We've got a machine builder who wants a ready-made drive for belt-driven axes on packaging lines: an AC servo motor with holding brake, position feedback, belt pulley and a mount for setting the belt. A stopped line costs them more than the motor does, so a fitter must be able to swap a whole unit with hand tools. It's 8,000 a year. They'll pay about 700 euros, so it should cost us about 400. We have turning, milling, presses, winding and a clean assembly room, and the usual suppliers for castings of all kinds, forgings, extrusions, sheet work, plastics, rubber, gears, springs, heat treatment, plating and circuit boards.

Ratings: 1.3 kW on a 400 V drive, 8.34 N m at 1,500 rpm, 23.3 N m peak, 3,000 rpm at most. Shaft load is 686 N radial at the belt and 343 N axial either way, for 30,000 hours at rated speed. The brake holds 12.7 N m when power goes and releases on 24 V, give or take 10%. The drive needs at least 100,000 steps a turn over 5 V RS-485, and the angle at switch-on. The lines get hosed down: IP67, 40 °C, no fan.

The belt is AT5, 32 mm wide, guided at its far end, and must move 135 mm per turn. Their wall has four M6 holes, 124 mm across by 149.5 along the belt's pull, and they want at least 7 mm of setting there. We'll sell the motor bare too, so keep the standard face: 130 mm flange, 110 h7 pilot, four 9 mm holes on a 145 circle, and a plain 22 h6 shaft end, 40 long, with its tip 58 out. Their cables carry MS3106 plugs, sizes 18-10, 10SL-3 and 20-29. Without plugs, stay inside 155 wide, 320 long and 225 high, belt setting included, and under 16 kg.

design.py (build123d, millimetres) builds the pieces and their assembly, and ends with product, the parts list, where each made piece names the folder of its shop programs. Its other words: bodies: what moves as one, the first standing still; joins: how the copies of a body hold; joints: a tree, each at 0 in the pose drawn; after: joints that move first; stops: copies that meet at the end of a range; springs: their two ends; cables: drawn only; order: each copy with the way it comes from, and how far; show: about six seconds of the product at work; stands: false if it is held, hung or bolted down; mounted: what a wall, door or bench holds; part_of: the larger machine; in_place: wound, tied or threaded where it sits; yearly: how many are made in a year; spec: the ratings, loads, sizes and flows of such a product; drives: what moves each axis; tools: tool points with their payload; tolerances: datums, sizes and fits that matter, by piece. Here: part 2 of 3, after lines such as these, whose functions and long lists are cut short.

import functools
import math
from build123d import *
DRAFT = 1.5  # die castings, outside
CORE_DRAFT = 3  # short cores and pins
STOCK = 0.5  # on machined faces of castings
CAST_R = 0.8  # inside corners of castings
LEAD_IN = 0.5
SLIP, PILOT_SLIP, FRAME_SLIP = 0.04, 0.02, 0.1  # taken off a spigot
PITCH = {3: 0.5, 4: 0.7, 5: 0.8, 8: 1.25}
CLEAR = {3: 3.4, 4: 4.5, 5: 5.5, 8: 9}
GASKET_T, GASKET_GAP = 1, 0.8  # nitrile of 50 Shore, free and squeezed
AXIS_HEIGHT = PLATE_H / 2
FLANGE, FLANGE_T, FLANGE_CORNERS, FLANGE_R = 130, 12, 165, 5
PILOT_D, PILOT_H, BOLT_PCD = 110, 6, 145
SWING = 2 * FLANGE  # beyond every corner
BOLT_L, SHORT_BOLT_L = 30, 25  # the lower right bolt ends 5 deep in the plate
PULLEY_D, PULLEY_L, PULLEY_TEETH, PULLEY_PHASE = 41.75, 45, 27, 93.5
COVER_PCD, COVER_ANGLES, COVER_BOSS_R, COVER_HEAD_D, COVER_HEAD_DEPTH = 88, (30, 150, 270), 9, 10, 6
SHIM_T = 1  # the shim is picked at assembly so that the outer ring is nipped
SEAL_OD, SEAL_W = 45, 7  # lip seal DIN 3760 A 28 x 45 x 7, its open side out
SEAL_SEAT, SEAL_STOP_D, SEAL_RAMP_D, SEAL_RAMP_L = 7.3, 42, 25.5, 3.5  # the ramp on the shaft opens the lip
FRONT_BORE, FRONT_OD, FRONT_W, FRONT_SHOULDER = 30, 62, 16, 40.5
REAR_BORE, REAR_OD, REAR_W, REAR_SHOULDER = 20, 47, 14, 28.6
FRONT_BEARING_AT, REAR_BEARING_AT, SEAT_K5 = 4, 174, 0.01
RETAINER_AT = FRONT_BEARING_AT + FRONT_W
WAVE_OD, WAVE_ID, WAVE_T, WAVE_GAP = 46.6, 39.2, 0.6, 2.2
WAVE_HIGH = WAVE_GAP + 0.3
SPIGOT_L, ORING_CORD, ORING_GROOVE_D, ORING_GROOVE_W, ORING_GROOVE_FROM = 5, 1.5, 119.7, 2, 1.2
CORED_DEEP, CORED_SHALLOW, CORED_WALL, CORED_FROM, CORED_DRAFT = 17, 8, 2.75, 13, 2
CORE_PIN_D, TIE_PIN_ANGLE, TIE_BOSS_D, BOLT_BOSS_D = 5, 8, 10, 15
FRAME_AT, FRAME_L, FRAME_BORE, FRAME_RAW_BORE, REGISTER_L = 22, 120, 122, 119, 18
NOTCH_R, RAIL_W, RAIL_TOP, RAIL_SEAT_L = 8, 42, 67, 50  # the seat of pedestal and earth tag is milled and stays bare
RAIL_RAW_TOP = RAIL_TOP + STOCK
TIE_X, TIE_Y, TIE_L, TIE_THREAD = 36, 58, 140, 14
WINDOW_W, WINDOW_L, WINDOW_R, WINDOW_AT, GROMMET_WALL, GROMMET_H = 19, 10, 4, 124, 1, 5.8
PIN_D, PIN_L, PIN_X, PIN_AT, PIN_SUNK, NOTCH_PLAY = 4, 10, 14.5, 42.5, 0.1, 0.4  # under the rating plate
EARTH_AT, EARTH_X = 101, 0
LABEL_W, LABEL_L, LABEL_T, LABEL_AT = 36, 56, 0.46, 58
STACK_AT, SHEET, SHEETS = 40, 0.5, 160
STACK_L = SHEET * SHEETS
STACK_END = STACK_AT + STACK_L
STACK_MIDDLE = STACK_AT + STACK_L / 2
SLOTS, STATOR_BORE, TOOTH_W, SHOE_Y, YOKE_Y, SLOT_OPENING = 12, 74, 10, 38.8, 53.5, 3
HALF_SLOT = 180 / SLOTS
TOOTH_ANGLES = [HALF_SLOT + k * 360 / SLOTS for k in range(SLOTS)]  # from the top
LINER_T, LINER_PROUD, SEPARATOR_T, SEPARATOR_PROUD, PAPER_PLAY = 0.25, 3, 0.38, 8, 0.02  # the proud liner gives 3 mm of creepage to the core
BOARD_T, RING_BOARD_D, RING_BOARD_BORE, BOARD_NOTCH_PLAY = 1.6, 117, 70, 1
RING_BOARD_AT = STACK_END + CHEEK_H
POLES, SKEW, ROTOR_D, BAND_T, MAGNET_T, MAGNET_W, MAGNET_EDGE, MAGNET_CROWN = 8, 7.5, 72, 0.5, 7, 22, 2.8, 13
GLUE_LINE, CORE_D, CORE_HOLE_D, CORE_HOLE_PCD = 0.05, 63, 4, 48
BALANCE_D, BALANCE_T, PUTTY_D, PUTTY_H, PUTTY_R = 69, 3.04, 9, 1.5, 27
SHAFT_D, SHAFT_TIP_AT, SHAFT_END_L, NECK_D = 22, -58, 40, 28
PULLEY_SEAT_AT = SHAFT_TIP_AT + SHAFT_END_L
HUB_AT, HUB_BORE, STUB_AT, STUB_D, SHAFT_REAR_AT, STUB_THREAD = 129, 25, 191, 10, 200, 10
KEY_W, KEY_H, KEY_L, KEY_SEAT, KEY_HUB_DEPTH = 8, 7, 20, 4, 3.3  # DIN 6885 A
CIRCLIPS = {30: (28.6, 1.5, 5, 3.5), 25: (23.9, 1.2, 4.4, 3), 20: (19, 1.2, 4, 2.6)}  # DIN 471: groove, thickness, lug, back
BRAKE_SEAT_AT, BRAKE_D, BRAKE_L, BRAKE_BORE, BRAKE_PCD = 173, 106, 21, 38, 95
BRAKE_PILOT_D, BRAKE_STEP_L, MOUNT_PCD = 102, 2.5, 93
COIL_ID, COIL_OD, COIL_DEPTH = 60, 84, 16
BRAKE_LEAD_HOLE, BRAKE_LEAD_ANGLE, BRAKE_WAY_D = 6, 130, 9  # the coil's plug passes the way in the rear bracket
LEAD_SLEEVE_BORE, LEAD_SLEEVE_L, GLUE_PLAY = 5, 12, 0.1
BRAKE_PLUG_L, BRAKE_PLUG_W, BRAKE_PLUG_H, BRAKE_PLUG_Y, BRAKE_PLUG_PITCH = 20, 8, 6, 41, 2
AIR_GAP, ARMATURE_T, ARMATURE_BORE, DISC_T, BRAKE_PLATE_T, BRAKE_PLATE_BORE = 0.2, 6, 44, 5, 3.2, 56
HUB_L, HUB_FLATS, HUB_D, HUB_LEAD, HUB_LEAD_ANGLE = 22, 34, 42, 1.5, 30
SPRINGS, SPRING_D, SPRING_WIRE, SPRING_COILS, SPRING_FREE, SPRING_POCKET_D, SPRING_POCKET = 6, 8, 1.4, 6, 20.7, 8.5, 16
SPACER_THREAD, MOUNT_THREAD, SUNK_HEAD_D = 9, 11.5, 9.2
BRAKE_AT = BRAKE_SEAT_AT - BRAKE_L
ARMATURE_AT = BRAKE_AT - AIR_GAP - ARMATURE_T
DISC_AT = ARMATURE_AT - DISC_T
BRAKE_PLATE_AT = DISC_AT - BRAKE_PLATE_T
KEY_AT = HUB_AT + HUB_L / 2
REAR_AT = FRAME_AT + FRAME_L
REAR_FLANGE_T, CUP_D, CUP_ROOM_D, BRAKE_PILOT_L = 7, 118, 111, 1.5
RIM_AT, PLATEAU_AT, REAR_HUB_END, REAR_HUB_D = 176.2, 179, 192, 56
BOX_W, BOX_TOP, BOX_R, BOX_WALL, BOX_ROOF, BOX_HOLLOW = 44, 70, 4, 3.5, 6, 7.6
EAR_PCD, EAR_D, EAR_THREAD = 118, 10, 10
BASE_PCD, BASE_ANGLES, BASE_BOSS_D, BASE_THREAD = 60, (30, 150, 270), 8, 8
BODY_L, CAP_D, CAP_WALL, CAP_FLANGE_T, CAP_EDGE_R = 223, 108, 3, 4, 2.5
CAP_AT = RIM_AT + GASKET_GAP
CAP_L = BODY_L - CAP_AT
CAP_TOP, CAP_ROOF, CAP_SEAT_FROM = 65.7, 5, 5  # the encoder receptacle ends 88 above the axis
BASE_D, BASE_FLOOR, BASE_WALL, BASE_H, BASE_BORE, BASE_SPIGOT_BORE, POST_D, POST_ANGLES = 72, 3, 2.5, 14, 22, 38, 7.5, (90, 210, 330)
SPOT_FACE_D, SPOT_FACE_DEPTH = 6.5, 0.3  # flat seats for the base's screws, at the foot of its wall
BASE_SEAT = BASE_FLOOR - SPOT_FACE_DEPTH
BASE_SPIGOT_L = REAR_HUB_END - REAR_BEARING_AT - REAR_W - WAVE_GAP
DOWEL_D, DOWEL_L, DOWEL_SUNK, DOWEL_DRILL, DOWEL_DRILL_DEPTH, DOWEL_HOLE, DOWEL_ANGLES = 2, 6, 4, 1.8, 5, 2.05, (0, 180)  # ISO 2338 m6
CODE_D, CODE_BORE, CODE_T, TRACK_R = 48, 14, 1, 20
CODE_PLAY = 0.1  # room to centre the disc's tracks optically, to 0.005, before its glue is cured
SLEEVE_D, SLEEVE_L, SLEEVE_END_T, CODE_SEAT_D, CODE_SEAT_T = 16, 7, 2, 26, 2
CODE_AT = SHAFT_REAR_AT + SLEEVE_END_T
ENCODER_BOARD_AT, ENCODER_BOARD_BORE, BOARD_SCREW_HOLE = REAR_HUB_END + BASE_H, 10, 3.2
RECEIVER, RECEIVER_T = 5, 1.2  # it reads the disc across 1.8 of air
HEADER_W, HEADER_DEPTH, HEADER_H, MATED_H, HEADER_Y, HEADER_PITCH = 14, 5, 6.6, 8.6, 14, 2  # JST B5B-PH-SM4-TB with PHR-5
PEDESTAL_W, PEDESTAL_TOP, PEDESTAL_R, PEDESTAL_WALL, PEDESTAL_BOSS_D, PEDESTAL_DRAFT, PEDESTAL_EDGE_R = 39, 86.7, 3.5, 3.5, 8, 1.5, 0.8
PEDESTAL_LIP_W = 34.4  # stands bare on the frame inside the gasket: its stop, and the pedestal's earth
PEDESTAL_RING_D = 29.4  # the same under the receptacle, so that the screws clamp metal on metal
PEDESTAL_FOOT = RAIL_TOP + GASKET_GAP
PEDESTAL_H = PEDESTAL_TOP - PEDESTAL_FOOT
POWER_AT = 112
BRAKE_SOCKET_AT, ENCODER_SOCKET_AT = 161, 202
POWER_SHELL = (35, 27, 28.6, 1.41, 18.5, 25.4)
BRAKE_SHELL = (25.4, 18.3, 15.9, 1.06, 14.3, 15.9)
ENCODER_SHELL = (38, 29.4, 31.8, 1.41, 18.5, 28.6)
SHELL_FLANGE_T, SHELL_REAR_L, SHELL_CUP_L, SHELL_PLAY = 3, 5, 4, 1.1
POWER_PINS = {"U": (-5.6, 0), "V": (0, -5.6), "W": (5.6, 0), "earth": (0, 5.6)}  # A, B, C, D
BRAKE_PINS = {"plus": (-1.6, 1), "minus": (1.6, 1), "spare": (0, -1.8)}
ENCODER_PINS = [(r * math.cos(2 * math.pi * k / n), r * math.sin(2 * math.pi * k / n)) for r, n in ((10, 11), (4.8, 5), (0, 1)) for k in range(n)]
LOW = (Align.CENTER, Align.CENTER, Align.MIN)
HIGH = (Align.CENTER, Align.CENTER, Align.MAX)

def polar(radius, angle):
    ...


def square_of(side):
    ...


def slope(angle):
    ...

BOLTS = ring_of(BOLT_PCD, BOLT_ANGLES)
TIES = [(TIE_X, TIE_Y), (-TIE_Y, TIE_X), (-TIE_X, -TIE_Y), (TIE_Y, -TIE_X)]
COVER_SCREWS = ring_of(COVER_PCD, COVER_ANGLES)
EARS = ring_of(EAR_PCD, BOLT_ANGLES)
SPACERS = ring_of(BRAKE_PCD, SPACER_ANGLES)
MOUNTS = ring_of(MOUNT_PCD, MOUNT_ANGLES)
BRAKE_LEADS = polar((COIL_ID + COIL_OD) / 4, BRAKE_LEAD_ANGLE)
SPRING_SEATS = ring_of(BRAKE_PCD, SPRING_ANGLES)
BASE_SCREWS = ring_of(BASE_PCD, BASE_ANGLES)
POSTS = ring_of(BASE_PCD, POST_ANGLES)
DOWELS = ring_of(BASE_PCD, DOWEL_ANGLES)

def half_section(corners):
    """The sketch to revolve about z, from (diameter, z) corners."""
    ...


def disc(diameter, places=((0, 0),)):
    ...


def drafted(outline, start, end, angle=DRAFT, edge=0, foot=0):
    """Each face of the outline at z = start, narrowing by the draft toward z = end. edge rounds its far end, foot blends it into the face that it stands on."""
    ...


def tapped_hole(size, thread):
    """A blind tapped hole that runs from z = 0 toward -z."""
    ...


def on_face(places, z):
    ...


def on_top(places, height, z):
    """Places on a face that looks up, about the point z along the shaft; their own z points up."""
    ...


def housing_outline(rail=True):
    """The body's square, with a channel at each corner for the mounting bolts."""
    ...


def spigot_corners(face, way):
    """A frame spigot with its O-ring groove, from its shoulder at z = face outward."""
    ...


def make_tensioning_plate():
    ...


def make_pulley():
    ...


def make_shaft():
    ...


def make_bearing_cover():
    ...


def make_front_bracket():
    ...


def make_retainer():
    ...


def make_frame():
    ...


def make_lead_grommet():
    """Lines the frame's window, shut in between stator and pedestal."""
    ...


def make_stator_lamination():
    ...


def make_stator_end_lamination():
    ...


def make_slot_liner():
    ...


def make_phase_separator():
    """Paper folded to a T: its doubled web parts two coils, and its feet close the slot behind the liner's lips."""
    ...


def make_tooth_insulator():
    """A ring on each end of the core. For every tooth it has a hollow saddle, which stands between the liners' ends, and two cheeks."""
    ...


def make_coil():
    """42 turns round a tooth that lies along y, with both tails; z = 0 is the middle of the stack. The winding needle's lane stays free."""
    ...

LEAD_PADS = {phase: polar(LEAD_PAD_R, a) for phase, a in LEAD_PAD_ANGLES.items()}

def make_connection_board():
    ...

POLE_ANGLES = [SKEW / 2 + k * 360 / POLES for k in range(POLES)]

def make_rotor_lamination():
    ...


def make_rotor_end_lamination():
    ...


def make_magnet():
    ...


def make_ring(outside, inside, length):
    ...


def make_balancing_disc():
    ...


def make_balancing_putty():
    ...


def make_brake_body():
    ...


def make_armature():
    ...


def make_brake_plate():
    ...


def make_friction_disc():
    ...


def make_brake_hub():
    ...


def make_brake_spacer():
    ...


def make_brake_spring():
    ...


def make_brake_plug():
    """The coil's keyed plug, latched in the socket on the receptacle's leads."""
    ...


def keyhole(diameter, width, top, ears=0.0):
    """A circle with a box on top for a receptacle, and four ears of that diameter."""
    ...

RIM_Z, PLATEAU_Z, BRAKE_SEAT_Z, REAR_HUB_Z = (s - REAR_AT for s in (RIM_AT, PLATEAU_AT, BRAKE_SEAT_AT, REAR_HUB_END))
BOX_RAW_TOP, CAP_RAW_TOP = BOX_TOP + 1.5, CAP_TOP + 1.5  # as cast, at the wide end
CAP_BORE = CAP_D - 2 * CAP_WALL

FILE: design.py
@functools.cache
def cast_rear_bracket():
    mouth, floor = -SPIGOT_L - STOCK, BRAKE_SEAT_Z - BRAKE_PILOT_L
    with BuildSketch() as hub:
        Circle(REAR_HUB_D / 2)
        with PolarLocations(BASE_PCD / 4, 3, start_angle=BASE_ANGLES[0]):
            SlotCenterToCenter(BASE_PCD / 2, BASE_BOSS_D)
        fillet([v for v in hub.vertices() if abs(math.hypot(v.X, v.Y) - REAR_HUB_D / 2) < 0.01 and abs(v.Y) > 0.01], 1.5)
    with BuildSketch() as hollow:
        with Locations((0, BOX_TOP - BOX_ROOF + STOCK)):
            RectangleRounded(BOX_W - 2 * BOX_WALL - 2, BOX_HOLLOW, 3, align=(Align.CENTER, Align.MAX))
    with BuildPart() as casting:
        add(drafted(disc(FRAME_BORE + 3 * STOCK), -STOCK, mouth, foot=CAST_R))
        add(drafted(housing_outline(rail=False), -STOCK, REAR_FLANGE_T))
        add(drafted(keyhole(CUP_D + 0.5, BOX_W + 2, BOX_RAW_TOP, EAR_D + 1), -STOCK, RIM_Z + STOCK))
        add(drafted(disc(CAP_BORE + 2 * STOCK), RIM_Z + STOCK, PLATEAU_Z + STOCK, CORE_DRAFT, foot=CAST_R))
        add(drafted(hub.sketch, PLATEAU_Z + STOCK, REAR_HUB_Z + STOCK, foot=CAST_R))
        add(drafted(disc(CUP_ROOM_D), mouth, floor, DRAFT, 1.5), mode=Mode.SUBTRACT)
        add(drafted(disc(BRAKE_PILOT_D - 2 * STOCK), floor, BRAKE_SEAT_Z - STOCK, CORE_DRAFT, CAST_R), mode=Mode.SUBTRACT)
        add(drafted(disc(REAR_OD - STOCK), BRAKE_SEAT_Z - STOCK, REAR_HUB_Z + STOCK, DRAFT), mode=Mode.SUBTRACT)
        add(drafted(hollow.sketch, RIM_Z + STOCK, REAR_FLANGE_T - 1.5, CORED_DRAFT, CAST_R), mode=Mode.SUBTRACT)
    return casting.part


REAR_BACK = [(SWING, RIM_Z), (CAP_BORE - 0.4, RIM_Z), (CAP_BORE - 0.4, PLATEAU_Z - LEAD_IN), (CAP_BORE - 0.4 - 2 * LEAD_IN, PLATEAU_Z),
             (BASE_D - 2, PLATEAU_Z), (BASE_D - 2, REAR_HUB_Z)]
REAR_SEAT = [(BRAKE_PILOT_D + 2 * LEAD_IN, BRAKE_SEAT_Z - BRAKE_PILOT_L), (BRAKE_PILOT_D, BRAKE_SEAT_Z - BRAKE_PILOT_L + LEAD_IN), (BRAKE_PILOT_D, BRAKE_SEAT_Z),
             (REAR_OD, BRAKE_SEAT_Z), (REAR_OD, REAR_HUB_Z - LEAD_IN), (REAR_OD + 2 * LEAD_IN, REAR_HUB_Z)]


def make_rear_bracket():
    with BuildPart() as bracket:
        add(cast_rear_bracket())
        revolve(half_section([(SWING, 0)] + spigot_corners(0, -1) + [(REAR_SEAT[0][0], -SPIGOT_L)] + REAR_SEAT + REAR_BACK[::-1]), Axis.Z, mode=Mode.INTERSECT)
        with Locations((0, BOX_TOP, 0)):
            Box(FLANGE, BOX_R, 2 * REAR_HUB_Z, align=(Align.CENTER, Align.MIN, Align.CENTER), mode=Mode.SUBTRACT)
        with Locations(*TIES):
            Cylinder(CLEAR[5] / 2, REAR_FLANGE_T, align=LOW, mode=Mode.SUBTRACT)
        with on_face(MOUNTS, BRAKE_SEAT_Z):
            Cylinder(CLEAR[4] / 2, PLATEAU_Z - BRAKE_SEAT_Z, align=LOW, mode=Mode.SUBTRACT)
        with on_face([BRAKE_LEADS], BRAKE_SEAT_Z):  # the brake's back shuts it against dust
            Cylinder(BRAKE_WAY_D / 2, REAR_HUB_Z, align=LOW, mode=Mode.SUBTRACT)
        with on_face(EARS, RIM_Z):
            add(tapped_hole(4, EAR_THREAD), mode=Mode.SUBTRACT)
        with on_face(BASE_SCREWS, REAR_HUB_Z):
            add(tapped_hole(3, BASE_THREAD), mode=Mode.SUBTRACT)
        with on_top([(0, 0)], BOX_TOP, BRAKE_SOCKET_AT - REAR_AT):
            Cylinder((BRAKE_SHELL[5] + SHELL_PLAY) / 2, BOX_ROOF + 2, align=HIGH, mode=Mode.SUBTRACT)
        with on_top(square_of(BRAKE_SHELL[1]), BOX_TOP, BRAKE_SOCKET_AT - REAR_AT):
            Cylinder(3 / 2, BOX_ROOF + 2, align=HIGH, mode=Mode.SUBTRACT)  # M3
    return bracket.part


def cap_room():
    return keyhole(CAP_BORE, BOX_W - 2 * BOX_WALL, CAP_TOP - CAP_ROOF + 1)


def cap_flange():
    return keyhole(CUP_D - 1.5, BOX_W + 2, BOX_RAW_TOP, EAR_D)


@functools.cache
def cast_encoder_cover():
    with BuildPart() as casting:
        add(drafted(cap_flange(), 0, CAP_FLANGE_T))
        add(drafted(keyhole(CAP_D, BOX_W, CAP_RAW_TOP), CAP_FLANGE_T, CAP_L, DRAFT, CAP_EDGE_R, 0.6))
        add(drafted(cap_room(), 0, CAP_L - CAP_WALL, DRAFT, 1.5), mode=Mode.SUBTRACT)
        add(drafted(disc(CLEAR[4] + 0.5, EARS), CAP_FLANGE_T, 0, CORE_DRAFT), mode=Mode.SUBTRACT)
    return casting.part


def make_encoder_cover():
    with BuildPart() as cover:
        add(cast_encoder_cover())
        with Locations((0, BOX_TOP, 0)):
            Box(FLANGE, BOX_R, 2 * CAP_L, align=(Align.CENTER, Align.MIN, Align.CENTER), mode=Mode.SUBTRACT)
        with Locations((0, CAP_TOP, CAP_SEAT_FROM)):
            Box(FLANGE, BOX_R, CAP_L, align=(Align.CENTER, Align.MIN, Align.MIN), mode=Mode.SUBTRACT)
        with on_top([(0, 0)], CAP_TOP, ENCODER_SOCKET_AT - CAP_AT):
            Cylinder((ENCODER_SHELL[5] + SHELL_PLAY) / 2, CAP_ROOF + 2, align=HIGH, mode=Mode.SUBTRACT)
        with on_top(square_of(ENCODER_SHELL[1]), CAP_TOP, ENCODER_SOCKET_AT - CAP_AT):
            Cylinder(3 / 2, CAP_ROOF + 2, align=HIGH, mode=Mode.SUBTRACT)  # M3
    return cover.part


def cover_gasket_outline():
    with BuildSketch() as outline:
        add(keyhole(CUP_D - 1.5, BOX_W, BOX_TOP, EAR_D + 1))
        add(cap_room(), mode=Mode.SUBTRACT)
        with Locations(*EARS):
            Circle(CLEAR[4] / 2, mode=Mode.SUBTRACT)
    return outline.sketch


def make_cover_gasket():
    with BuildPart() as gasket:
        extrude(cover_gasket_outline(), amount=GASKET_T)
    return gasket.part


@functools.cache
def cast_encoder_base():
    front = -BASE_SPIGOT_L - STOCK
    with BuildSketch() as room:
        Circle(BASE_D / 2 - BASE_WALL)
        with Locations(*[Location(polar(BASE_D / 2, a), a) for a in POST_ANGLES + DOWEL_ANGLES]):
            SlotCenterToCenter(BASE_D - BASE_PCD, POST_D, mode=Mode.SUBTRACT)
        fillet([v for v in room.vertices() if math.hypot(v.X, v.Y) > BASE_D / 2 - BASE_WALL - 0.01 and abs(v.Y) > 0.01], 1.5)
    with BuildPart() as casting:
        add(drafted(disc(BASE_D + 1), -STOCK, BASE_H))
        add(drafted(disc(REAR_OD + 2 * STOCK), -STOCK, front, CORE_DRAFT, foot=CAST_R))
        add(drafted(room.sketch, BASE_H, BASE_FLOOR, CORE_DRAFT, 0.8), mode=Mode.SUBTRACT)
        add(drafted(disc(BASE_SPIGOT_BORE), front, 0, CORE_DRAFT, CAST_R), mode=Mode.SUBTRACT)
        add(drafted(disc(BASE_BORE), BASE_FLOOR, 0, CORE_DRAFT), mode=Mode.SUBTRACT)
    return casting.part


BASE_SPIGOT = [(REAR_OD - SLIP - 0.6, -BASE_SPIGOT_L), (REAR_OD - SLIP, 0.3 - BASE_SPIGOT_L), (REAR_OD - SLIP, 0), (BASE_D + 4, 0)]


def make_encoder_base():
    with BuildPart() as base:
        add(cast_encoder_base())
        revolve(half_section([(0, -BASE_SPIGOT_L)] + BASE_SPIGOT + [(BASE_D + 4, BASE_H + 1), (0, BASE_H + 1)]), Axis.Z, mode=Mode.INTERSECT)
        with on_face(BASE_SCREWS, BASE_SEAT):
            Cylinder(SPOT_FACE_D / 2, BASE_H, align=LOW, mode=Mode.SUBTRACT)
            Hole(CLEAR[3] / 2)
        with on_face(POSTS, BASE_H):
            add(tapped_hole(3, BASE_THREAD), mode=Mode.SUBTRACT)
        with on_face(DOWELS, BASE_H):
            Cylinder(DOWEL_D / 2, DOWEL_SUNK, align=HIGH, mode=Mode.SUBTRACT)
            Cylinder(DOWEL_DRILL / 2, DOWEL_DRILL_DEPTH, align=HIGH, mode=Mode.SUBTRACT)
    return base.part


# z = 0 is the shaft's rear end
SLEEVE_OUTSIDE = [(SLEEVE_D - 2 * LEAD_IN, -SLEEVE_L), (SLEEVE_D, LEAD_IN - SLEEVE_L), (SLEEVE_D, SLEEVE_END_T - CODE_SEAT_T), (CODE_SEAT_D, SLEEVE_END_T - CODE_SEAT_T), (CODE_SEAT_D, SLEEVE_END_T)]
SLEEVE_NOSE = [(CODE_BORE - CODE_PLAY, SLEEVE_END_T), (CODE_BORE - CODE_PLAY, SLEEVE_END_T + CODE_T - 0.3), (CODE_BORE - CODE_PLAY - 0.6, SLEEVE_END_T + CODE_T)]
SLEEVE_INSIDE = [(STUB_D + 2 * LEAD_IN, -SLEEVE_L), (STUB_D, LEAD_IN - SLEEVE_L), (STUB_D, 0), (CLEAR[4], 0)]


def make_encoder_hub():
    with BuildPart() as hub:
        revolve(half_section(SLEEVE_OUTSIDE + SLEEVE_NOSE + [(CLEAR[4], SLEEVE_END_T + CODE_T)] + SLEEVE_INSIDE[::-1]), Axis.Z)
    return hub.part


def make_encoder_receiver():
    with BuildPart() as chip:
        Box(RECEIVER, RECEIVER, RECEIVER_T, align=HIGH)
    return chip.part


HEADER_PINS = [((k - 2) * HEADER_PITCH, HEADER_Y) for k in range(5)]


def make_encoder_plug():
    """The harness's keyed plug, seated in its header."""
    with BuildPart() as plug:
        Box(HEADER_W, HEADER_DEPTH, HEADER_H, align=LOW)
        Box(HEADER_W - HEADER_PITCH, HEADER_DEPTH - 0.5, MATED_H, align=LOW)
        with Locations((0, HEADER_DEPTH / 2, HEADER_H)):
            Box(HEADER_W / 2, 1, HEADER_H / 2, align=HIGH)
    return plug.part


def make_encoder_board():
    with BuildPart() as board:
        Cylinder(BASE_D / 2, BOARD_T, align=LOW)
        Hole(ENCODER_BOARD_BORE / 2)
        with Locations(*POSTS):
            Hole(BOARD_SCREW_HOLE / 2)
        with Locations(*DOWELS):
            Hole(DOWEL_HOLE / 2)
    return board.part


# ---------------------------------------------------------------- pedestal, receptacles and their gaskets


def pedestal_room():
    """A cross between the four screw columns"""
    inside, pitch = PEDESTAL_W - 2 * PEDESTAL_WALL, POWER_SHELL[1]
    with BuildSketch() as room:
        Rectangle(inside, inside)
        with Locations(*square_of(pitch + PEDESTAL_BOSS_D)):
            RectangleRounded(2 * PEDESTAL_BOSS_D, 2 * PEDESTAL_BOSS_D, PEDESTAL_BOSS_D / 2, mode=Mode.SUBTRACT)
        fillet([v for v in room.vertices() if max(abs(v.X), abs(v.Y)) > inside / 2 - 0.01], 1.5)
    return room.sketch


def pedestal_lip(play=0.0):
    with BuildSketch() as outline:
        RectangleRounded(PEDESTAL_LIP_W + play, PEDESTAL_LIP_W + play, 2)
    return outline.sketch


PEDESTAL_BASE_W = PEDESTAL_W + 2 * PEDESTAL_H * slope(PEDESTAL_DRAFT) - 0.5


def make_pedestal():
    with BuildSketch() as foot:
        RectangleRounded(PEDESTAL_BASE_W, PEDESTAL_BASE_W, PEDESTAL_R)
    with BuildPart() as pedestal:
        add(drafted(foot.sketch, 0, PEDESTAL_H, PEDESTAL_DRAFT, PEDESTAL_EDGE_R))
        add(drafted(pedestal_lip(), 0, -GASKET_GAP, CORE_DRAFT))
        add(drafted(disc(PEDESTAL_RING_D), PEDESTAL_H, PEDESTAL_H + GASKET_GAP, CORE_DRAFT))
        add(drafted(pedestal_room(), -GASKET_GAP, PEDESTAL_H - PEDESTAL_WALL, 2.5, 0.8), mode=Mode.SUBTRACT)
        add(drafted(disc(POWER_SHELL[5] + SHELL_PLAY + 0.4), PEDESTAL_H + GASKET_GAP, PEDESTAL_H - PEDESTAL_WALL - 1, CORE_DRAFT), mode=Mode.SUBTRACT)
        add(drafted(disc(CORE_PIN_D, square_of(POWER_SHELL[1])), PEDESTAL_H, -GASKET_GAP, 2.25), mode=Mode.SUBTRACT)  # clear for M3
    return pedestal.part


def gasket_outline(width, shell, opening=None):
    with BuildSketch() as outline:
        RectangleRounded(width, width, 3)
        add(opening or disc(shell[5] + SHELL_PLAY / 2), mode=Mode.SUBTRACT)
        with Locations(*square_of(shell[1])):
            Circle(3.1 / 2, mode=Mode.SUBTRACT)
    return outline.sketch


GASKETS = {"power": (PEDESTAL_W + 1, POWER_SHELL, disc(PEDESTAL_RING_D + 0.6)), "pedestal": (PEDESTAL_W + 1, POWER_SHELL, pedestal_lip(0.6)),
           "brake": (BRAKE_SHELL[0] + 2.6, BRAKE_SHELL), "encoder": (ENCODER_SHELL[0] + 1, ENCODER_SHELL)}


def make_gasket(which):
    with BuildPart() as gasket:
        extrude(gasket_outline(*GASKETS[which]), amount=GASKET_T)
    return gasket.part


def make_receptacle(shell, pins, pin_d):
    """z = 0 is the underside of its flange."""
    flange, screws, thread, pitch, length, rear = shell
    top, root, bore = SHELL_FLANGE_T + length, thread - 1.2 * pitch, thread - 4.5
    first = SHELL_FLANGE_T + 2.5
    turns = int((top - first - 1.5) / pitch)
    ridges = [corner for k in range(turns) for corner in ((root, first + k * pitch), (thread, first + (k + 0.45) * pitch), (thread, first + (k + 0.55) * pitch))]
    with BuildPart() as receptacle:
        revolve(half_section([(0, -SHELL_REAR_L), (rear, -SHELL_REAR_L), (rear, 0), (root, 0), *ridges, (root, first + turns * pitch), (root, top - 0.3), (root - 0.6, top),
                              (bore, top), (bore, SHELL_FLANGE_T + 1), (0, SHELL_FLANGE_T + 1)]), Axis.Z)
        with BuildSketch():
            RectangleRounded(flange, flange, (flange - screws) / 2 - 0.5)
            with Locations(*square_of(screws)):
                Circle(3.2 / 2, mode=Mode.SUBTRACT)
        extrude(amount=SHELL_FLANGE_T)
        with Locations((0, -bore / 2, SHELL_FLANGE_T)):
            Box(1.6, 2, length - 1, align=LOW)  # polarising key
        with on_face(pins, -SHELL_REAR_L - SHELL_CUP_L):
            Cylinder(pin_d / 2, SHELL_CUP_L + SHELL_REAR_L + top - 4, align=LOW)  # contacts with solder cups
    return receptacle.part


def make_rating_plate():
    with BuildPart() as label:
        with BuildSketch():
            RectangleRounded(LABEL_W, LABEL_L, 2)
        extrude(amount=LABEL_T)
    return label.part


# ---------------------------------------------------------------- standard parts

CAP_HEADS = {3: (5.5, 2.5), 4: (7, 3), 5: (8.5, 4), 8: (13, 6)}  # ISO 4762: head, key
PAN_HEADS = {3: (5.6, 2.4), 4: (8, 3.1)}  # ISO 7045: head, height
LOCK_WASHERS = {4: (7, 1.2), 5: (8.8, 1.6), 8: (12.7, 2)}  # DIN 7980: outside, thickness


def shank(size, length):
    tip = min(0.12 * size, 0.6)
    return [(size, tip - length), (size - 2 * tip, -length), (0, -length)]


def make_cap_screw(size, length):
    head, key = CAP_HEADS[size]
    with BuildPart() as screw:
        revolve(half_section([(0, size), (0.9 * head, size), (head, 0.9 * size), (head, 0), (size, 0)] + shank(size, length)), Axis.Z)
        with BuildSketch(Plane.XY.offset(size)):
            RegularPolygon(key / 2, 6, major_radius=False)
        extrude(amount=-0.55 * size, mode=Mode.SUBTRACT)
    return screw.part


def make_pan_screw(size, length):
    head, height = PAN_HEADS[size]
    with BuildPart() as screw:
        revolve(half_section([(0, height), (head, height), (head, 0), (size, 0)] + shank(size, length)), Axis.Z)
        fillet(screw.edges().filter_by(GeomType.CIRCLE).sort_by(Axis.Z)[-1], 0.6 * height)
        with BuildSketch(Plane.XY.offset(height)):
            Rectangle(size, size / 5)
            Rectangle(size / 5, size)
        extrude(amount=-0.6 * height, mode=Mode.SUBTRACT)
    return screw.part


def make_countersunk_screw(size=4, length=20, head=8.96):
    with BuildPart() as screw:
        revolve(half_section([(0, 0), (head, 0), (size, (size - head) / 2)] + shank(size, length)), Axis.Z)
        with BuildSketch():
            RegularPolygon(2.5 / 2, 6, major_radius=False)
        extrude(amount=-1.8, mode=Mode.SUBTRACT)
    return screw.part


def make_lock_washer(size):
    outside, thick = LOCK_WASHERS[size]
    with BuildPart() as washer:
        add(make_ring(outside, size + 0.1, thick))
        with Locations(Location((outside / 2, 0, thick / 2), (30, 0, 0))):
            Box(0.6 * outside, 0.3, 4 * thick, mode=Mode.SUBTRACT)
    return washer.part


def ball_track(bore, outside, width, play=0.0):
    """The ring that the balls sweep."""
    with BuildPart() as track:
        with Locations((0, 0, width / 2)):
            Torus((bore + outside) / 4, 0.15 * (outside - bore) - play)
    return track.part


def make_inner_ring(bore, outside, shoulder, width):
    with BuildPart() as ring:
        revolve(half_section([(bore + 1.2, 0), (shoulder, 0), (shoulder, width), (bore + 1.2, width), (bore, width - 0.6), (bore, 0.6)]), Axis.Z)
        add(ball_track(bore, outside, width), mode=Mode.SUBTRACT)
    return ring.part


def make_outer_ring(bore, outside, shoulder, width):
    """With both shields and the row of balls."""
    land, lip = outside - (shoulder - bore), shoulder + 0.2
    shield = [(land, 0), (land, 0.5), (lip, 0.5), (lip, 1), (land, 1)]
    with BuildPart() as ring:
        revolve(half_section([(outside, 0.6), (outside - 1.2, 0), *shield, *[(d, width - z) for d, z in shield[::-1]], (outside - 1.2, width), (outside, width - 0.6)]), Axis.Z)
        add(ball_track(bore, outside, width, 0.02))
    return ring.part


def make_circlip(size):
    groove, thick, lug, back = CIRCLIPS[size]
    with BuildPart() as clip:
        with BuildSketch():
            with Locations((0, 0.2 * back)):
                Circle(groove / 2 + 0.8 * back)
            Rectangle(12, groove / 2 + lug, align=(Align.CENTER, Align.MAX))
            Circle(groove / 2 + lug, mode=Mode.INTERSECT)
            Circle(groove / 2, mode=Mode.SUBTRACT)
            Rectangle(4, groove, align=(Align.CENTER, Align.MAX), mode=Mode.SUBTRACT)
            with GridLocations(8, 0, 2, 1), Locations((0, -math.sqrt((groove / 2 + lug - 2) ** 2 - 4**2))):
                Circle(1, mode=Mode.SUBTRACT)
        extrude(amount=thick)
    return clip.part


def make_key():
    with BuildPart() as key:
        with BuildSketch():
            SlotOverall(KEY_L, KEY_W)
        extrude(amount=KEY_H)
        chamfer(key.edges().group_by(Axis.Z)[0] + key.edges().group_by(Axis.Z)[-1], 0.3)
    return key.part


def make_wave_washer():
    wave = (WAVE_HIGH - WAVE_T) / 2
    rims = [Edge.make_spline([(*polar(d / 2, a), wave + wave * math.cos(math.radians(3 * a))) for a in range(0, 360, 10)], periodic=True) for d in (WAVE_ID, WAVE_OD)]
    with BuildPart() as washer:
        extrude(Face.make_surface_from_curves(*rims), amount=WAVE_T, dir=(0, 0, 1))
    return washer.part


def make_o_ring():
    with BuildPart() as ring:
        Torus((ORING_GROOVE_D + ORING_CORD) / 2, ORING_CORD / 2)  # stretched into its groove
    return ring.part


def make_shaft_seal():
    """z = 0 is its closed side."""
    case = [(1.2, 0), (0, 0.7), (0, SEAL_W - 0.7), (1.2, SEAL_W), (4, SEAL_W), (4.8, SEAL_W - 0.4), (4.8, 2)]
    lip = [(4.2, 2), (3.5, 3), (4.2, 4), (4.2, 5.3), (5, 5.6), (5, 6.2), (4.2, 6.6), (3.2, 6.6), (0, 5), (2.9, 2), (3.1, 0)]
    with BuildPart() as seal:
        revolve(half_section([(SEAL_OD - less, z) for less, z in case] + [(NECK_D + more, z) for more, z in lip]), Axis.Z)
        with Locations((0, 0, 4.6)):
            Torus(NECK_D / 2 + 2.4, 0.5)  # the garter spring
    return seal.part


def make_dowel():
    with BuildPart() as dowel:
        Cylinder(DOWEL_D / 2, DOWEL_L, align=LOW)
        chamfer(dowel.edges().filter_by(GeomType.CIRCLE), 0.2)
    return dowel.part


def make_spring_pin():
    with BuildPart() as pin:
        revolve(half_section([(PIN_D - 1.6, 0), (PIN_D - 0.6, 0), (PIN_D, 0.7), (PIN_D, PIN_L), (PIN_D - 1.6, PIN_L)]), Axis.Z)
        Box(PIN_D, 0.6, PIN_L, align=(Align.MIN, Align.CENTER, Align.MIN), rotation=(0, 0, 45), mode=Mode.SUBTRACT)
    return pin.part


TAG_D, TAG_T, TAG_END, TAG_BARREL_D, TAG_BARREL_L = 8, 0.8, 11.8, 3.4, 4.8  # JIS R1.25-4

def make_earth_tag():
    with BuildPart() as tag:
        with BuildSketch():
            Circle(TAG_D / 2)
            Rectangle(TAG_BARREL_D - 0.4, TAG_END - TAG_BARREL_L + 1, align=(Align.CENTER, Align.MAX))
            Circle(4.3 / 2, mode=Mode.SUBTRACT)
        extrude(amount=TAG_T)
        with Locations((0, TAG_BARREL_L / 2 - TAG_END, TAG_BARREL_D / 2 + 0.05)):
            Cylinder(TAG_BARREL_D / 2, TAG_BARREL_L, rotation=(90, 0, 0))
    return tag.part


# ---------------------------------------------------------------- places in the product

MOTOR = Location(Plane((0, 0, AXIS_HEIGHT), x_dir=(-1, 0, 0), z_dir=(0, 1, 0)))


def at(station, place=(0, 0), turn=0):
    """A piece with its z axis toward the rear."""
    return MOTOR * Location((*place, station), (0, 0, turn))


def facing(station, place=(0, 0), turn=0):
    """A piece with its z axis toward the pulley."""
    return at(station, place, turn) * Rotation(0, 180, 0)


def upright(station, height, place=(0, 0)):
    """A piece that stands on top of the motor; its y axis points toward the pulley."""
    return MOTOR * Location((place[0], height, station - place[1]), (-90, 0, 0))


def point(x, y, station):
    return [-x, station, AXIS_HEIGHT + y]


POWER_SEAT, BOX_SEAT, CAP_SEAT = PEDESTAL_TOP + GASKET_GAP, BOX_TOP + GASKET_GAP, CAP_TOP + GASKET_GAP
PACK = SHEETS // 2  # sheets in each of the rotor's two packs
LONG_SCREW_L, SHORT_SCREW_L = 30, 8
SQUEEZE = (GASKET_T - GASKET_GAP) / 2
ORING_MIDDLE = ORING_GROOVE_FROM + ORING_GROOVE_W / 2
KEY_TURN = 90  # the hub's keyway lies on top

if __name__ == "__main__":
    stator_lamination, rotor_lamination, insulator, liner, coil, magnet = make_stator_lamination(), make_rotor_lamination(), make_tooth_insulator(), make_slot_liner(), make_coil(), make_magnet()
    balancing_disc, putty, o_ring, spacer, spring = make_balancing_disc(), make_balancing_putty(), make_o_ring(), make_brake_spacer(), make_brake_spring()
    bolt, cover_screw, tie_screw, mount_screw, cap_screw = make_cap_screw(8, BOLT_L), make_cap_screw(5, 25), make_cap_screw(5, TIE_L), make_cap_screw(4, 16), make_cap_screw(4, 12)
    long_screw, short_screw, plate_screw = make_pan_screw(3, LONG_SCREW_L), make_pan_screw(3, SHORT_SCREW_L), make_countersunk_screw()
    bolt_washer, tie_washer, lock_washer, lock_t = make_lock_washer(8), make_lock_washer(5), make_lock_washer(4), LOCK_WASHERS[4][1]
    rotor_end, separator, dowel = make_rotor_end_lamination(), make_phase_separator(), make_dowel()
    bolt_seat, tie_seat = FLANGE_T + LOCK_WASHERS[8][1], REAR_AT + REAR_FLANGE_T + LOCK_WASHERS[5][1]
    assembly = Compound(children=[
        facing(0) * make_tensioning_plate(),  # Tensioning plate-1
        *[at(FLANGE_T, place) * bolt_washer for place in BOLTS],  # Bolt washer
        *[at(bolt_seat, place) * bolt for k, place in enumerate(BOLTS) if k != 2],  # Bolt
        at(bolt_seat, BOLTS[2]) * make_cap_screw(8, SHORT_BOLT_L),  # Short bolt-1
        facing(PULLEY_SEAT_AT, turn=PULLEY_PHASE) * make_pulley(),  # Pulley-1
        at(0) * make_shaft(),  # Shaft-1
        at(-PILOT_H) * make_bearing_cover(),  # Bearing cover-1
        facing(SEAL_SEAT - PILOT_H) * make_shaft_seal(),  # Shaft seal-1
        *[facing(COVER_HEAD_DEPTH - PILOT_H, place, 15) * cover_screw for place in COVER_SCREWS],  # Cover screw
        at(0) * make_front_bracket(),  # Front bracket-1
        at(FRONT_BEARING_AT - SHIM_T) * make_ring(FRONT_OD - 0.06, 50, SHIM_T),  # Shim-1
        at(FRONT_BEARING_AT) * make_inner_ring(FRONT_BORE, FRONT_OD, FRONT_SHOULDER, FRONT_W),  # Front bearing inner ring-1
        at(FRONT_BEARING_AT) * make_outer_ring(FRONT_BORE, FRONT_OD, FRONT_SHOULDER, FRONT_W),  # Front bearing outer ring-1
        facing(FRONT_BEARING_AT) * make_circlip(FRONT_BORE),  # Front circlip-1
        at(RETAINER_AT) * make_retainer(),  # Retainer-1
        *[at(station) * o_ring for station in (FRAME_AT + ORING_MIDDLE, REAR_AT - ORING_MIDDLE)],  # O-ring
        at(FRAME_AT) * make_frame(),  # Frame-1
        upright(LABEL_AT, RAIL_RAW_TOP) * make_rating_plate(),  # Rating plate-1
        *[at(STACK_AT + k * SHEET) * stator_lamination for k in range(SHEETS - 1)],  # Stator lamination
        at(STACK_END - SHEET) * make_stator_end_lamination(),  # Stator end lamination-1
        upright(PIN_AT, RAIL_TOP - PIN_SUNK - PIN_L, (PIN_X, 0)) * make_spring_pin(),  # Stator pin-1
        upright(WINDOW_AT, RAIL_TOP - PIN_SUNK - GROMMET_H) * make_lead_grommet(),  # Lead grommet-1
        *[at(STACK_AT - LINER_PROUD, turn=a - HALF_SLOT) * liner for a in TOOTH_ANGLES],  # Slot liner
        *[place * insulator for place in (facing(STACK_AT), at(STACK_END))],  # Tooth insulator
        *[at(STACK_MIDDLE, turn=a) * coil for a in TOOTH_ANGLES],  # Coil
        *[at(STACK_AT - SEPARATOR_PROUD, turn=a - HALF_SLOT) * separator for a in TOOTH_ANGLES],  # Phase separator
        at(RING_BOARD_AT) * make_connection_board(),  # Connection board-1
        *[way(STACK_MIDDLE) * Pos(0, 0, k * SHEET) * rotor_lamination for way in (facing, at) for k in range(PACK - 1)],  # Rotor lamination
        *[way(STACK_MIDDLE) * Pos(0, 0, (PACK - 1) * SHEET) * rotor_end for way in (facing, at)],  # Rotor end lamination
        *[way(STACK_MIDDLE) * Location((0, 0, GLUE_LINE), a) * magnet for way in (facing, at) for a in POLE_ANGLES],  # Magnet
        at(STACK_AT) * make_ring(ROTOR_D, ROTOR_D - 2 * BAND_T, STACK_L),  # Magnet band-1
        *[at(station) * balancing_disc for station in (STACK_AT - BALANCE_T, STACK_END)],  # Balancing disc
        *[place * putty for place in (facing(STACK_AT - BALANCE_T, (PUTTY_R, 0)), at(STACK_END + BALANCE_T, (-PUTTY_R, 0)))],  # Balancing putty
        upright(KEY_AT, HUB_BORE / 2 - KEY_SEAT) * Rotation(0, 0, 90) * make_key(),  # Key-1
        at(HUB_AT, turn=KEY_TURN) * make_brake_hub(),  # Brake hub-1
        at(HUB_AT + HUB_L) * make_circlip(HUB_BORE),  # Hub circlip-1
        at(DISC_AT + DISC_T / 2) * make_friction_disc(),  # Friction disc-1
        facing(DISC_AT) * make_brake_plate(),  # Brake plate-1
        at(ARMATURE_AT) * make_armature(),  # Armature-1
        at(BRAKE_AT) * make_brake_body(),  # Brake body-1
        at(BRAKE_AT + LEAD_IN) * make_ring(COIL_OD - 0.2, COIL_ID + 0.2, COIL_DEPTH - LEAD_IN),  # Brake coil-1
        at(BRAKE_AT + COIL_DEPTH, BRAKE_LEADS) * make_ring(BRAKE_LEAD_HOLE - GLUE_PLAY, LEAD_SLEEVE_BORE, LEAD_SLEEVE_L),  # Lead sleeve-1
        at(PLATEAU_AT, (0, BRAKE_PLUG_Y)) * make_brake_plug(),  # Brake plug-1
        *[at(BRAKE_AT - AIR_GAP, place) * spring for place in SPRING_SEATS],  # Brake spring
        *[at(DISC_AT, place) * spacer for place in SPACERS],  # Brake spacer
        *[facing(BRAKE_PLATE_AT + (SUNK_HEAD_D - 8.96) / 2, place) * plate_screw for place in SPACERS],  # Brake plate screw
        *[at(PLATEAU_AT, place) * lock_washer for place in MOUNTS],  # Lock washer
        *[at(PLATEAU_AT + lock_t, place) * mount_screw for place in MOUNTS],  # Brake screw
        at(REAR_AT) * make_rear_bracket(),  # Rear bracket-1
        *[at(REAR_AT + REAR_FLANGE_T, place) * tie_washer for place in TIES],  # Tie washer
        *[at(tie_seat, place) * tie_screw for place in TIES],  # Tie screw
        at(REAR_BEARING_AT) * make_inner_ring(REAR_BORE, REAR_OD, REAR_SHOULDER, REAR_W),  # Rear bearing inner ring-1
        at(REAR_BEARING_AT) * make_outer_ring(REAR_BORE, REAR_OD, REAR_SHOULDER, REAR_W),  # Rear bearing outer ring-1
        at(REAR_BEARING_AT + REAR_W) * make_circlip(REAR_BORE),  # Rear circlip-1
        at(REAR_BEARING_AT + REAR_W - (WAVE_HIGH - WAVE_GAP) / 2) * make_wave_washer(),  # Wave washer-1
        at(REAR_HUB_END) * make_encoder_base(),  # Encoder base-1
        *[at(REAR_HUB_END + BASE_SEAT, place) * short_screw for place in BASE_SCREWS],  # Encoder screw
        *[at(ENCODER_BOARD_AT - DOWEL_SUNK, place) * dowel for place in DOWELS],  # Encoder dowel
        at(SHAFT_REAR_AT) * make_encoder_hub(),  # Encoder hub-1
        at(CODE_AT) * make_ring(CODE_D, CODE_BORE, CODE_T),  # Code disc-1
        at(CODE_AT + CODE_T) * lock_washer,  # Hub washer-1
        at(CODE_AT + CODE_T + lock_t) * cap_screw,  # Hub screw-1
        at(ENCODER_BOARD_AT) * make_encoder_board(),  # Encoder board-1
        at(ENCODER_BOARD_AT, (TRACK_R, 0)) * make_encoder_receiver(),  # Encoder receiver-1
        at(ENCODER_BOARD_AT + BOARD_T, (0, HEADER_Y)) * make_encoder_plug(),  # Encoder plug-1
        *[at(ENCODER_BOARD_AT + BOARD_T, place) * short_screw for place in POSTS],  # Encoder screw
        at(RIM_AT - SQUEEZE) * make_cover_gasket(),  # Cover gasket-1
        at(CAP_AT) * make_encoder_cover(),  # Encoder cover-1
        *[at(CAP_AT + CAP_FLANGE_T, place) * lock_washer for place in EARS],  # Lock washer
        *[at(CAP_AT + CAP_FLANGE_T + lock_t, place) * cap_screw for place in EARS],  # Encoder cover screw
        upright(EARTH_AT, RAIL_TOP, (EARTH_X, 0)) * make_earth_tag(),  # Earth tag-1
        upright(EARTH_AT, RAIL_TOP + TAG_T, (EARTH_X, 0)) * lock_washer,  # Earth washer-1
        upright(EARTH_AT, RAIL_TOP + TAG_T + lock_t, (EARTH_X, 0)) * make_pan_screw(4, 6),  # Earth screw-1
        upright(POWER_AT, RAIL_TOP - SQUEEZE) * make_gasket("pedestal"),  # Pedestal gasket-1
        upright(POWER_AT, PEDESTAL_FOOT) * make_pedestal(),  # Pedestal-1
        upright(POWER_AT, PEDESTAL_TOP - SQUEEZE) * make_gasket("power"),  # Power gasket-1
        upright(POWER_AT, POWER_SEAT) * make_receptacle(POWER_SHELL, POWER_PINS.values(), 2.4),  # Power receptacle-1
        *[upright(POWER_AT, POWER_SEAT + SHELL_FLANGE_T, place) * long_screw for place in square_of(POWER_SHELL[1])],  # Pedestal screw
        upright(BRAKE_SOCKET_AT, BOX_TOP - SQUEEZE) * make_gasket("brake"),  # Brake gasket-1
        upright(BRAKE_SOCKET_AT, BOX_SEAT) * make_receptacle(BRAKE_SHELL, BRAKE_PINS.values(), 1.6),  # Brake receptacle-1
        *[upright(BRAKE_SOCKET_AT, BOX_SEAT + SHELL_FLANGE_T, place) * short_screw for place in square_of(BRAKE_SHELL[1])],  # Receptacle screw
        upright(ENCODER_SOCKET_AT, CAP_TOP - SQUEEZE) * make_gasket("encoder"),  # Encoder gasket-1
        upright(ENCODER_SOCKET_AT, CAP_SEAT) * make_receptacle(ENCODER_SHELL, ENCODER_PINS, 1.6),  # Encoder receptacle-1
        *[upright(ENCODER_SOCKET_AT, CAP_SEAT + SHELL_FLANGE_T, place) * short_screw for place in square_of(ENCODER_SHELL[1])],  # Receptacle screw
    ])


# ---------------------------------------------------------------- the product

FRONT, REAR, UP, DOWN = [0, -1, 0], [0, 1, 0], [0, 0, 1], [0, 0, -1]
CUP_DROP = SHELL_REAR_L + SHELL_CUP_L
LEAD_D, BRAKE_LEAD_D, LEAD_BEND, LOOP_X = 1.7, 1.1, 6.5, 14.5  # thin-wall ETFE wire of 1.25 and 0.3 mm2


def copies(name, count, first=1):
    return [f"{name}-{k}" for k in range(first, first + count)]


def put(names, way, travel):
    return {"put": [names] if isinstance(names, str) else names, "from": way, "travel": travel}


def outward(angle):
    x, y = polar(1, angle)
    return [-x, 0, y]


def made(name, material, finish, **more):
    return {name: {"folder": name.lower().replace(" ", "_"), "material": material, "finish": finish, **more}}


def bought(name, what, material=None, finish=None, grams=None, **more):
    facts = {"material": material, "finish": finish, "grams": grams}
    return {name: {"bought": what, **{key: value for key, value in facts.items() if value}, **more}}


def fit(place, size):
    """The band of the round face through that point, or about it."""
    return {"features": [{"at": place, "size": size}]}


def thickness(radius, low, high, band):
    """The band on each of a ring's two faces, at z = low and z = high."""
    return {"features": [{"at": [radius, 0, z], "place": band} for z in (low, high)]}


def sealing_screw(name, length):
    thread = {"male": True, "d": 3, "pitch": PITCH[3], "from": [0, 0, 0], "to": [0, 0, -length]}
    return bought(name, f"self-sealing screw M3 x {length}, pan head ISO 7045, O-ring under the head", "zinc steel", "#b59a5a zinc steel", round(0.35 + 0.045 * length, 1), threads=[thread])


def cable(d, colour, leaves, arrives, *route):
    """A lead through (x, y, station) points, with the ways in which it leaves and arrives."""
    places = [point(*place) for place in route]
    ways = [leaves, *[list((Vector(after) - Vector(before)).normalized()) for before, after in zip(places, places[2:])], arrives]
    return {"d": d, "finish": f"{colour} plastic", "through": [["stator", place, [round(v, 3) for v in way]] for place, way in zip(places, ways)]}


def power_cup(contact):
    x, along = POWER_PINS[contact]
    return x, POWER_SEAT - CUP_DROP, POWER_AT - along


def in_pedestal(side, *route):
    """Points given across, above the frame, and behind the pedestal's middle."""
    return [(side * x, RAIL_TOP + y, POWER_AT + along) for x, y, along in route]


# Each power lead makes a loop in one arm of the pedestal, so that the receptacle lifts clear for soldering.
SIDE_LOOP = [(5.5, 0, 9.5), (2.5, 3.5, 4.5), (2, 4, -5.5), (9, 2, -9.5), (LOOP_X, 1, -6), (14, 1.5, 0.5), (9, 5, 3)]
FRONT_LOOP = [(-1, 2.5, 11), (0, 6.5, 6), (5.5, 6, -1.5), (7, 7.5, -10.5), (0.5, 9.5, -LOOP_X), (-6.5, 9, -9.5), (-6.5, 5.5, -2), (-2, 6.5, 3.5)]
EARTH_LOOP = [(1.5, 3, 7.5), (7, 7, 9.5), (13.5, 9.5, 4), (13.5, 7.5, -3), (8.5, 5, -6.5), (2.5, 6.5, -6.5)]


def phase_lead(phase, colour, side, loop):
    x, y = LEAD_PADS[phase]
    return cable(LEAD_D, colour, FRONT, UP, (x, y, RING_BOARD_AT), (x, y + 1.8, WINDOW_AT + 3), (x, y + LEAD_BEND, WINDOW_AT), *in_pedestal(side, *loop), power_cup(phase))


def plug_pin(end, side):
    return end * BRAKE_PLUG_L / 2, BRAKE_PLUG_Y + side * BRAKE_PLUG_PITCH / 2, PLATEAU_AT + BRAKE_PLUG_H / 2


def coil_lead(side):
    """Out of the brake's back, through the sleeve, to the plug."""
    (x, y), (pin_x, pin_y, pin_at) = BRAKE_LEADS, plug_pin(-1, side)
    x -= side * BRAKE_PLUG_PITCH / 2
    rise = [(x, y, BRAKE_AT + COIL_DEPTH), (x, y, BRAKE_SEAT_AT + 3), (x, y + 0.3, PLATEAU_AT + 2), (x, y + 5, pin_at + 4), (x + 4, pin_y - 1.5, pin_at + 2.5)]
    return cable(BRAKE_LEAD_D, "yellow", REAR, outward(0), *rise, (pin_x, pin_y, pin_at))


def brake_lead(contact, side):
    """From the plug over the bracket's rim, and along its hollow to the receptacle."""
    (x, along), cup, (pin_x, pin_y, pin_at) = BRAKE_PINS[contact], BOX_SEAT - CUP_DROP, plug_pin(1, side)
    cup_at = BRAKE_SOCKET_AT - along
    way = [(pin_x + 6 - side, pin_y + 6 - side, pin_at), (pin_x + 4 - side, cup - 6, pin_at - 1), (pin_x - side, cup - 3, RIM_AT - 1), (x + 2, cup - 3.6, cup_at + 8),
           (x, cup - 3.5, cup_at + 3.2), (x, cup - 2.3, cup_at + 0.8)]
    return cable(BRAKE_LEAD_D, "yellow", outward(0), UP, (pin_x, pin_y, pin_at), *way, (x, cup, cup_at))


def encoder_lead(header_pin, socket_pin, colour):
    """Folded over the encoder, so that the cover comes off far enough to pull the plug."""
    (x, y), (cup_x, along), start, rim = header_pin, socket_pin, ENCODER_BOARD_AT + BOARD_T + MATED_H, BASE_D / 2
    fold = [(y + 3, start + 2.8), (rim - 6, start + 1), (rim + 3, ENCODER_BOARD_AT + 3), (rim + 4, REAR_HUB_END), (rim + 8.5, REAR_HUB_END - 5), (rim + 13, REAR_HUB_END)]
    cup_at = ENCODER_SOCKET_AT - along
    return cable(0.9, colour, REAR, UP, (x, y, start), *[(x, height, station) for height, station in fold], ((x + cup_x) / 2, rim + 15, cup_at - 5), (cup_x, CAP_SEAT - CUP_DROP, cup_at))


def locked(sheets):
    return [[sheet, after, "press"] for sheet, after in zip(sheets, sheets[1:])]


def stacked(name, sheets, way):
    """A pack, as it leaves the die."""
    return {"group": name, "steps": [{"put": sheets[:1]}, *[put(sheet, way, 2) for sheet in sheets[1:]]]}


STATOR_SHEETS = copies("Stator lamination", SHEETS - 1) + ["Stator end lamination-1"]
FRONT_PACK, REAR_PACK = (copies("Rotor lamination", PACK - 1, 1 + k * (PACK - 1)) + [f"Rotor end lamination-{k + 1}"] for k in (0, 1))
ROTOR_SHEETS, MAGNETS = FRONT_PACK + REAR_PACK, copies("Magnet", 2 * POLES)
MAGNET_ANGLES = [180 - a for a in POLE_ANGLES] + POLE_ANGLES
COILS, LINERS, SEPARATORS, INSULATORS = copies("Coil", SLOTS), copies("Slot liner", SLOTS), copies("Phase separator", SLOTS), copies("Tooth insulator", 2)
BRAKE_SPRINGS = copies("Brake spring", SPRINGS)
ON_AXIS = point(0, 0, 0)
BELT_AT = point(0, 0, PULLEY_SEAT_AT - PULLEY_L / 2)

product = {
    "name": "AC servo motor 1.3 kW with brake, encoder, timing pulley and tensioning plate",
    "yearly": 8000,
    "pieces": {
        **made("Tensioning plate", "mild steel S235", "blackened steel"),
        **made("Pulley", "steel C45", "blackened steel"),
        **made("Shaft", "steel C45", "#55534f steel"),
        **made("Bearing cover", "aluminium A380", "aluminium"),
        **made("Front bracket", "aluminium A380", "black paint"),
        **made("Retainer", "mild steel S235", "zinc steel"),
        **made("Frame", "aluminium 6063-T6", "black paint"),
        **made("Rating plate", "aluminium 5052-H32", "aluminium"),
        **made("Stator lamination", "electrical steel M400-50A", "grey steel"),
        **made("Stator end lamination", "electrical steel M400-50A", "grey steel"),
        **made("Lead grommet", "silicone", "#a8452f rubber"),
        **made("Tooth insulator", "PBT-GF30 V0", "#d9cf9a plastic"),
        **made("Connection board", "FR4", "green"),
        **made("Rotor lamination", "electrical steel M400-50A", "grey steel"),
        **made("Rotor end lamination", "electrical steel M400-50A", "grey steel"),
        **made("Balancing disc", "stainless steel 304", "stainless steel"),
        **made("Brake hub", "steel C45", "blackened steel"),
        **made("Friction disc", "bakelite", "brown plastic"),  # moulded phenolic brake lining of friction 0.4
        **made("Brake plate", "mild steel S235", "steel"),
        **made("Armature", "mild steel S235", "steel"),
        **made("Brake body", "mild steel S235", "zinc steel"),
        **made("Brake spring", "spring steel", "spring steel"),
        **made("Brake spacer", "free-cutting steel 11SMnPb30", "steel"),
        **made("Rear bracket", "aluminium A380", "black paint"),
        **made("Encoder base", "aluminium A380", "aluminium"),
        **made("Encoder hub", "aluminium 6061-T6", "aluminium"),
        **made("Encoder board", "FR4", "green"),
        **made("Encoder cover", "aluminium A380", "#9c1f1c paint"),
        **made("Pedestal", "aluminium A380", "black paint"),
        **made("Cover gasket", "rubber NBR", "black rubber"),
        **made("Pedestal gasket", "rubber NBR", "black rubber"),
        **made("Power gasket", "rubber NBR", "#55524a rubber"),
        **made("Brake gasket", "rubber NBR", "black rubber"),
        **made("Encoder gasket", "rubber NBR", "black rubber"),
        **bought("Coil", "enamelled copper wire 1.06 mm, class F, stator winding of 42 turns, 400 V 5.4 A", "copper", "copper", 70),
        **bought("Slot liner", "slot liner, folded aramid paper 0.25 mm, class F", "aramid paper", "#efe6c8 plastic", 1),
        **bought("Phase separator", "phase separator and slot wedge, folded aramid paper 0.38 mm, class F", "aramid paper", "#efe6c8 plastic", 1.3),
        **bought("Magnet", "neodymium rotor magnet N38SH, 40 x 22 x 7, nickel plated", "neodymium", "nickel", 39),
        **bought("Magnet band", "glass-fibre banding tape with epoxy resin", "glass fibre", "#b9b27a plastic", 18),
        **bought("Balancing putty", "epoxy balancing putty", "epoxy", "grey plastic", 0.2),
        **bought("Brake coil", "enamelled copper wire 0.355 mm, brake coil of 1080 turns, potted, 24 V 13.5 W", "copper", "copper", 225),
        **bought("Brake plug", "wire-to-wire connector, keyed plug and socket, 2 poles, 3 A", "PA6", "white plastic", 0.8),
        **bought("Lead sleeve", "silicone-coated glass sleeving, bore 5, class H", "glass fibre, silicone", "#a8452f rubber", 0.2),
        **bought("Stator pin", "slotted spring pin ISO 8752 4 x 10", "spring steel", "blackened spring steel", 0.6),
        **bought("Front bearing inner ring", "ball bearing 6206-2Z, 30 x 62 x 16", "bearing steel 100Cr6", "steel", 60),
        **bought("Front bearing outer ring", "ball bearing 6206-2Z, 30 x 62 x 16", "bearing steel 100Cr6", "steel", 140),
        **bought("Rear bearing inner ring", "ball bearing 6204-2Z, 20 x 47 x 14", "bearing steel 100Cr6", "steel", 31),
        **bought("Rear bearing outer ring", "ball bearing 6204-2Z, 20 x 47 x 14", "bearing steel 100Cr6", "steel", 75),
        **bought("Shim", "shim ring 50 x 62 x 1, steel, DIN 988", "steel strip, cold rolled", "steel", 8.3),
        **bought("Wave washer", "wave spring washer for bearing 6204, 46.6 x 39.2 x 0.6, 3.3 high, 90 N at 2.2", "spring steel", "bright steel", 2.3, flexible=True),
        **bought("Front circlip", "shaft circlip DIN 471 30 x 1.5, groove 28.6 x 1.6", "spring steel", "blackened spring steel", 3.2, flexible=True),
        **bought("Hub circlip", "shaft circlip DIN 471 25 x 1.2, groove 23.9 x 1.3", "spring steel", "blackened spring steel", 1.8, flexible=True),
        **bought("Rear circlip", "shaft circlip DIN 471 20 x 1.2, groove 19 x 1.3", "spring steel", "blackened spring steel", 1.3, flexible=True),
        **bought("Key", "parallel key DIN6885 A 8 x 7 x 20, steel C45", "steel C45", "bright steel", 8),
        **bought("Shaft seal", "rotary shaft seal 28 x 45 x 7, type A, nbr", "rubber NBR", "black rubber", 14),
        **bought("Encoder dowel", "ISO2338 2x6"),
        **bought("O-ring", "ORING 118x1.5", "rubber NBR"),
        **bought("Code disc", "encoder code disc, reflective chrome on glass, 48 x 14 x 1, absolute track and fine track", "glass", "clear", 4),
        **bought("Encoder receiver", "reflective absolute encoder chip with its own light source, 17 bits a turn, SPI, 3.3 V 40 mA", "epoxy, glass", "black plastic", 0.1),
        **bought("Encoder plug", "JST PH header with keyed plug, 5 poles, 2 A", "PA6", "white plastic", 0.6),
        **bought("Power receptacle", "circular connector MS3102A18-10P, 4 pins, 500 V 23 A", "aluminium", "#5d5842 zinc", 32),
        **bought("Brake receptacle", "circular connector MS3102A10SL-3P, 3 pins, 13 A", "aluminium", "#5d5842 zinc", 12),
        **bought("Encoder receptacle", "circular connector MS3102A20-29P, 17 pins, 13 A", "aluminium", "#5d5842 zinc", 42),
        **bought("Earth tag", "crimp ring terminal R1.25-4, M4, 19 A", "copper, tinned", "tinned", 0.6),
        **bought("Bolt washer", "spring lock washer M8, DIN 7980, square section, 8.1 x 12.7 x 2", "zinc steel", "zinc steel", 1),
        **bought("Tie washer", "spring lock washer M5, DIN 7980, square section, 5.1 x 8.8 x 1.6", "zinc steel", "zinc steel", 0.4),
        **{name: bought(name, "spring lock washer M4, DIN 7980, square section, 4.1 x 7 x 1.2", "zinc steel", "zinc steel", 0.2)[name] for name in ("Lock washer", "Hub washer", "Earth washer")},
        **bought("Bolt", "ISO4762 M8x30", finish="#b9a850 zinc steel"),
        **bought("Short bolt", "ISO4762 M8x25", finish="blackened steel"),
        **bought("Cover screw", "ISO4762 M5x25", finish="blackened steel"),
        **bought("Tie screw", "socket head through bolt M5 x 140, class 10.9", "bolt steel 23MnB4", "blackened steel", 23,
                 threads=[{"male": True, "d": 5, "pitch": PITCH[5], "from": [0, 0, 22 - TIE_L], "to": [0, 0, -TIE_L]}]),
        **bought("Brake plate screw", "ISO10642 M4x20"),
        **bought("Brake screw", "ISO4762 M4x16"),
        **bought("Hub screw", "ISO4762 M4x12"),
        **bought("Encoder cover screw", "ISO4762 M4x12", finish="blackened steel"),
        **bought("Encoder screw", "ISO7045 M3x8"),
        **bought("Earth screw", "ISO7045 M4x6"),
        **sealing_screw("Pedestal screw", LONG_SCREW_L),
        **sealing_screw("Receptacle screw", SHORT_SCREW_L),
    },
    "bodies": {
        "stator": ["Frame-1"],
        "rotor": ["Shaft-1", "Pulley-1", *ROTOR_SHEETS, *MAGNETS, "Magnet band-1", *copies("Balancing disc", 2), *copies("Balancing putty", 2), "Front bearing inner ring-1",
                  "Rear bearing inner ring-1", "Front circlip-1", "Hub circlip-1", "Rear circlip-1", "Key-1", "Brake hub-1", "Friction disc-1", "Encoder hub-1", "Code disc-1",
                  "Hub washer-1", "Hub screw-1"],
        "armature": ["Armature-1"],
    },
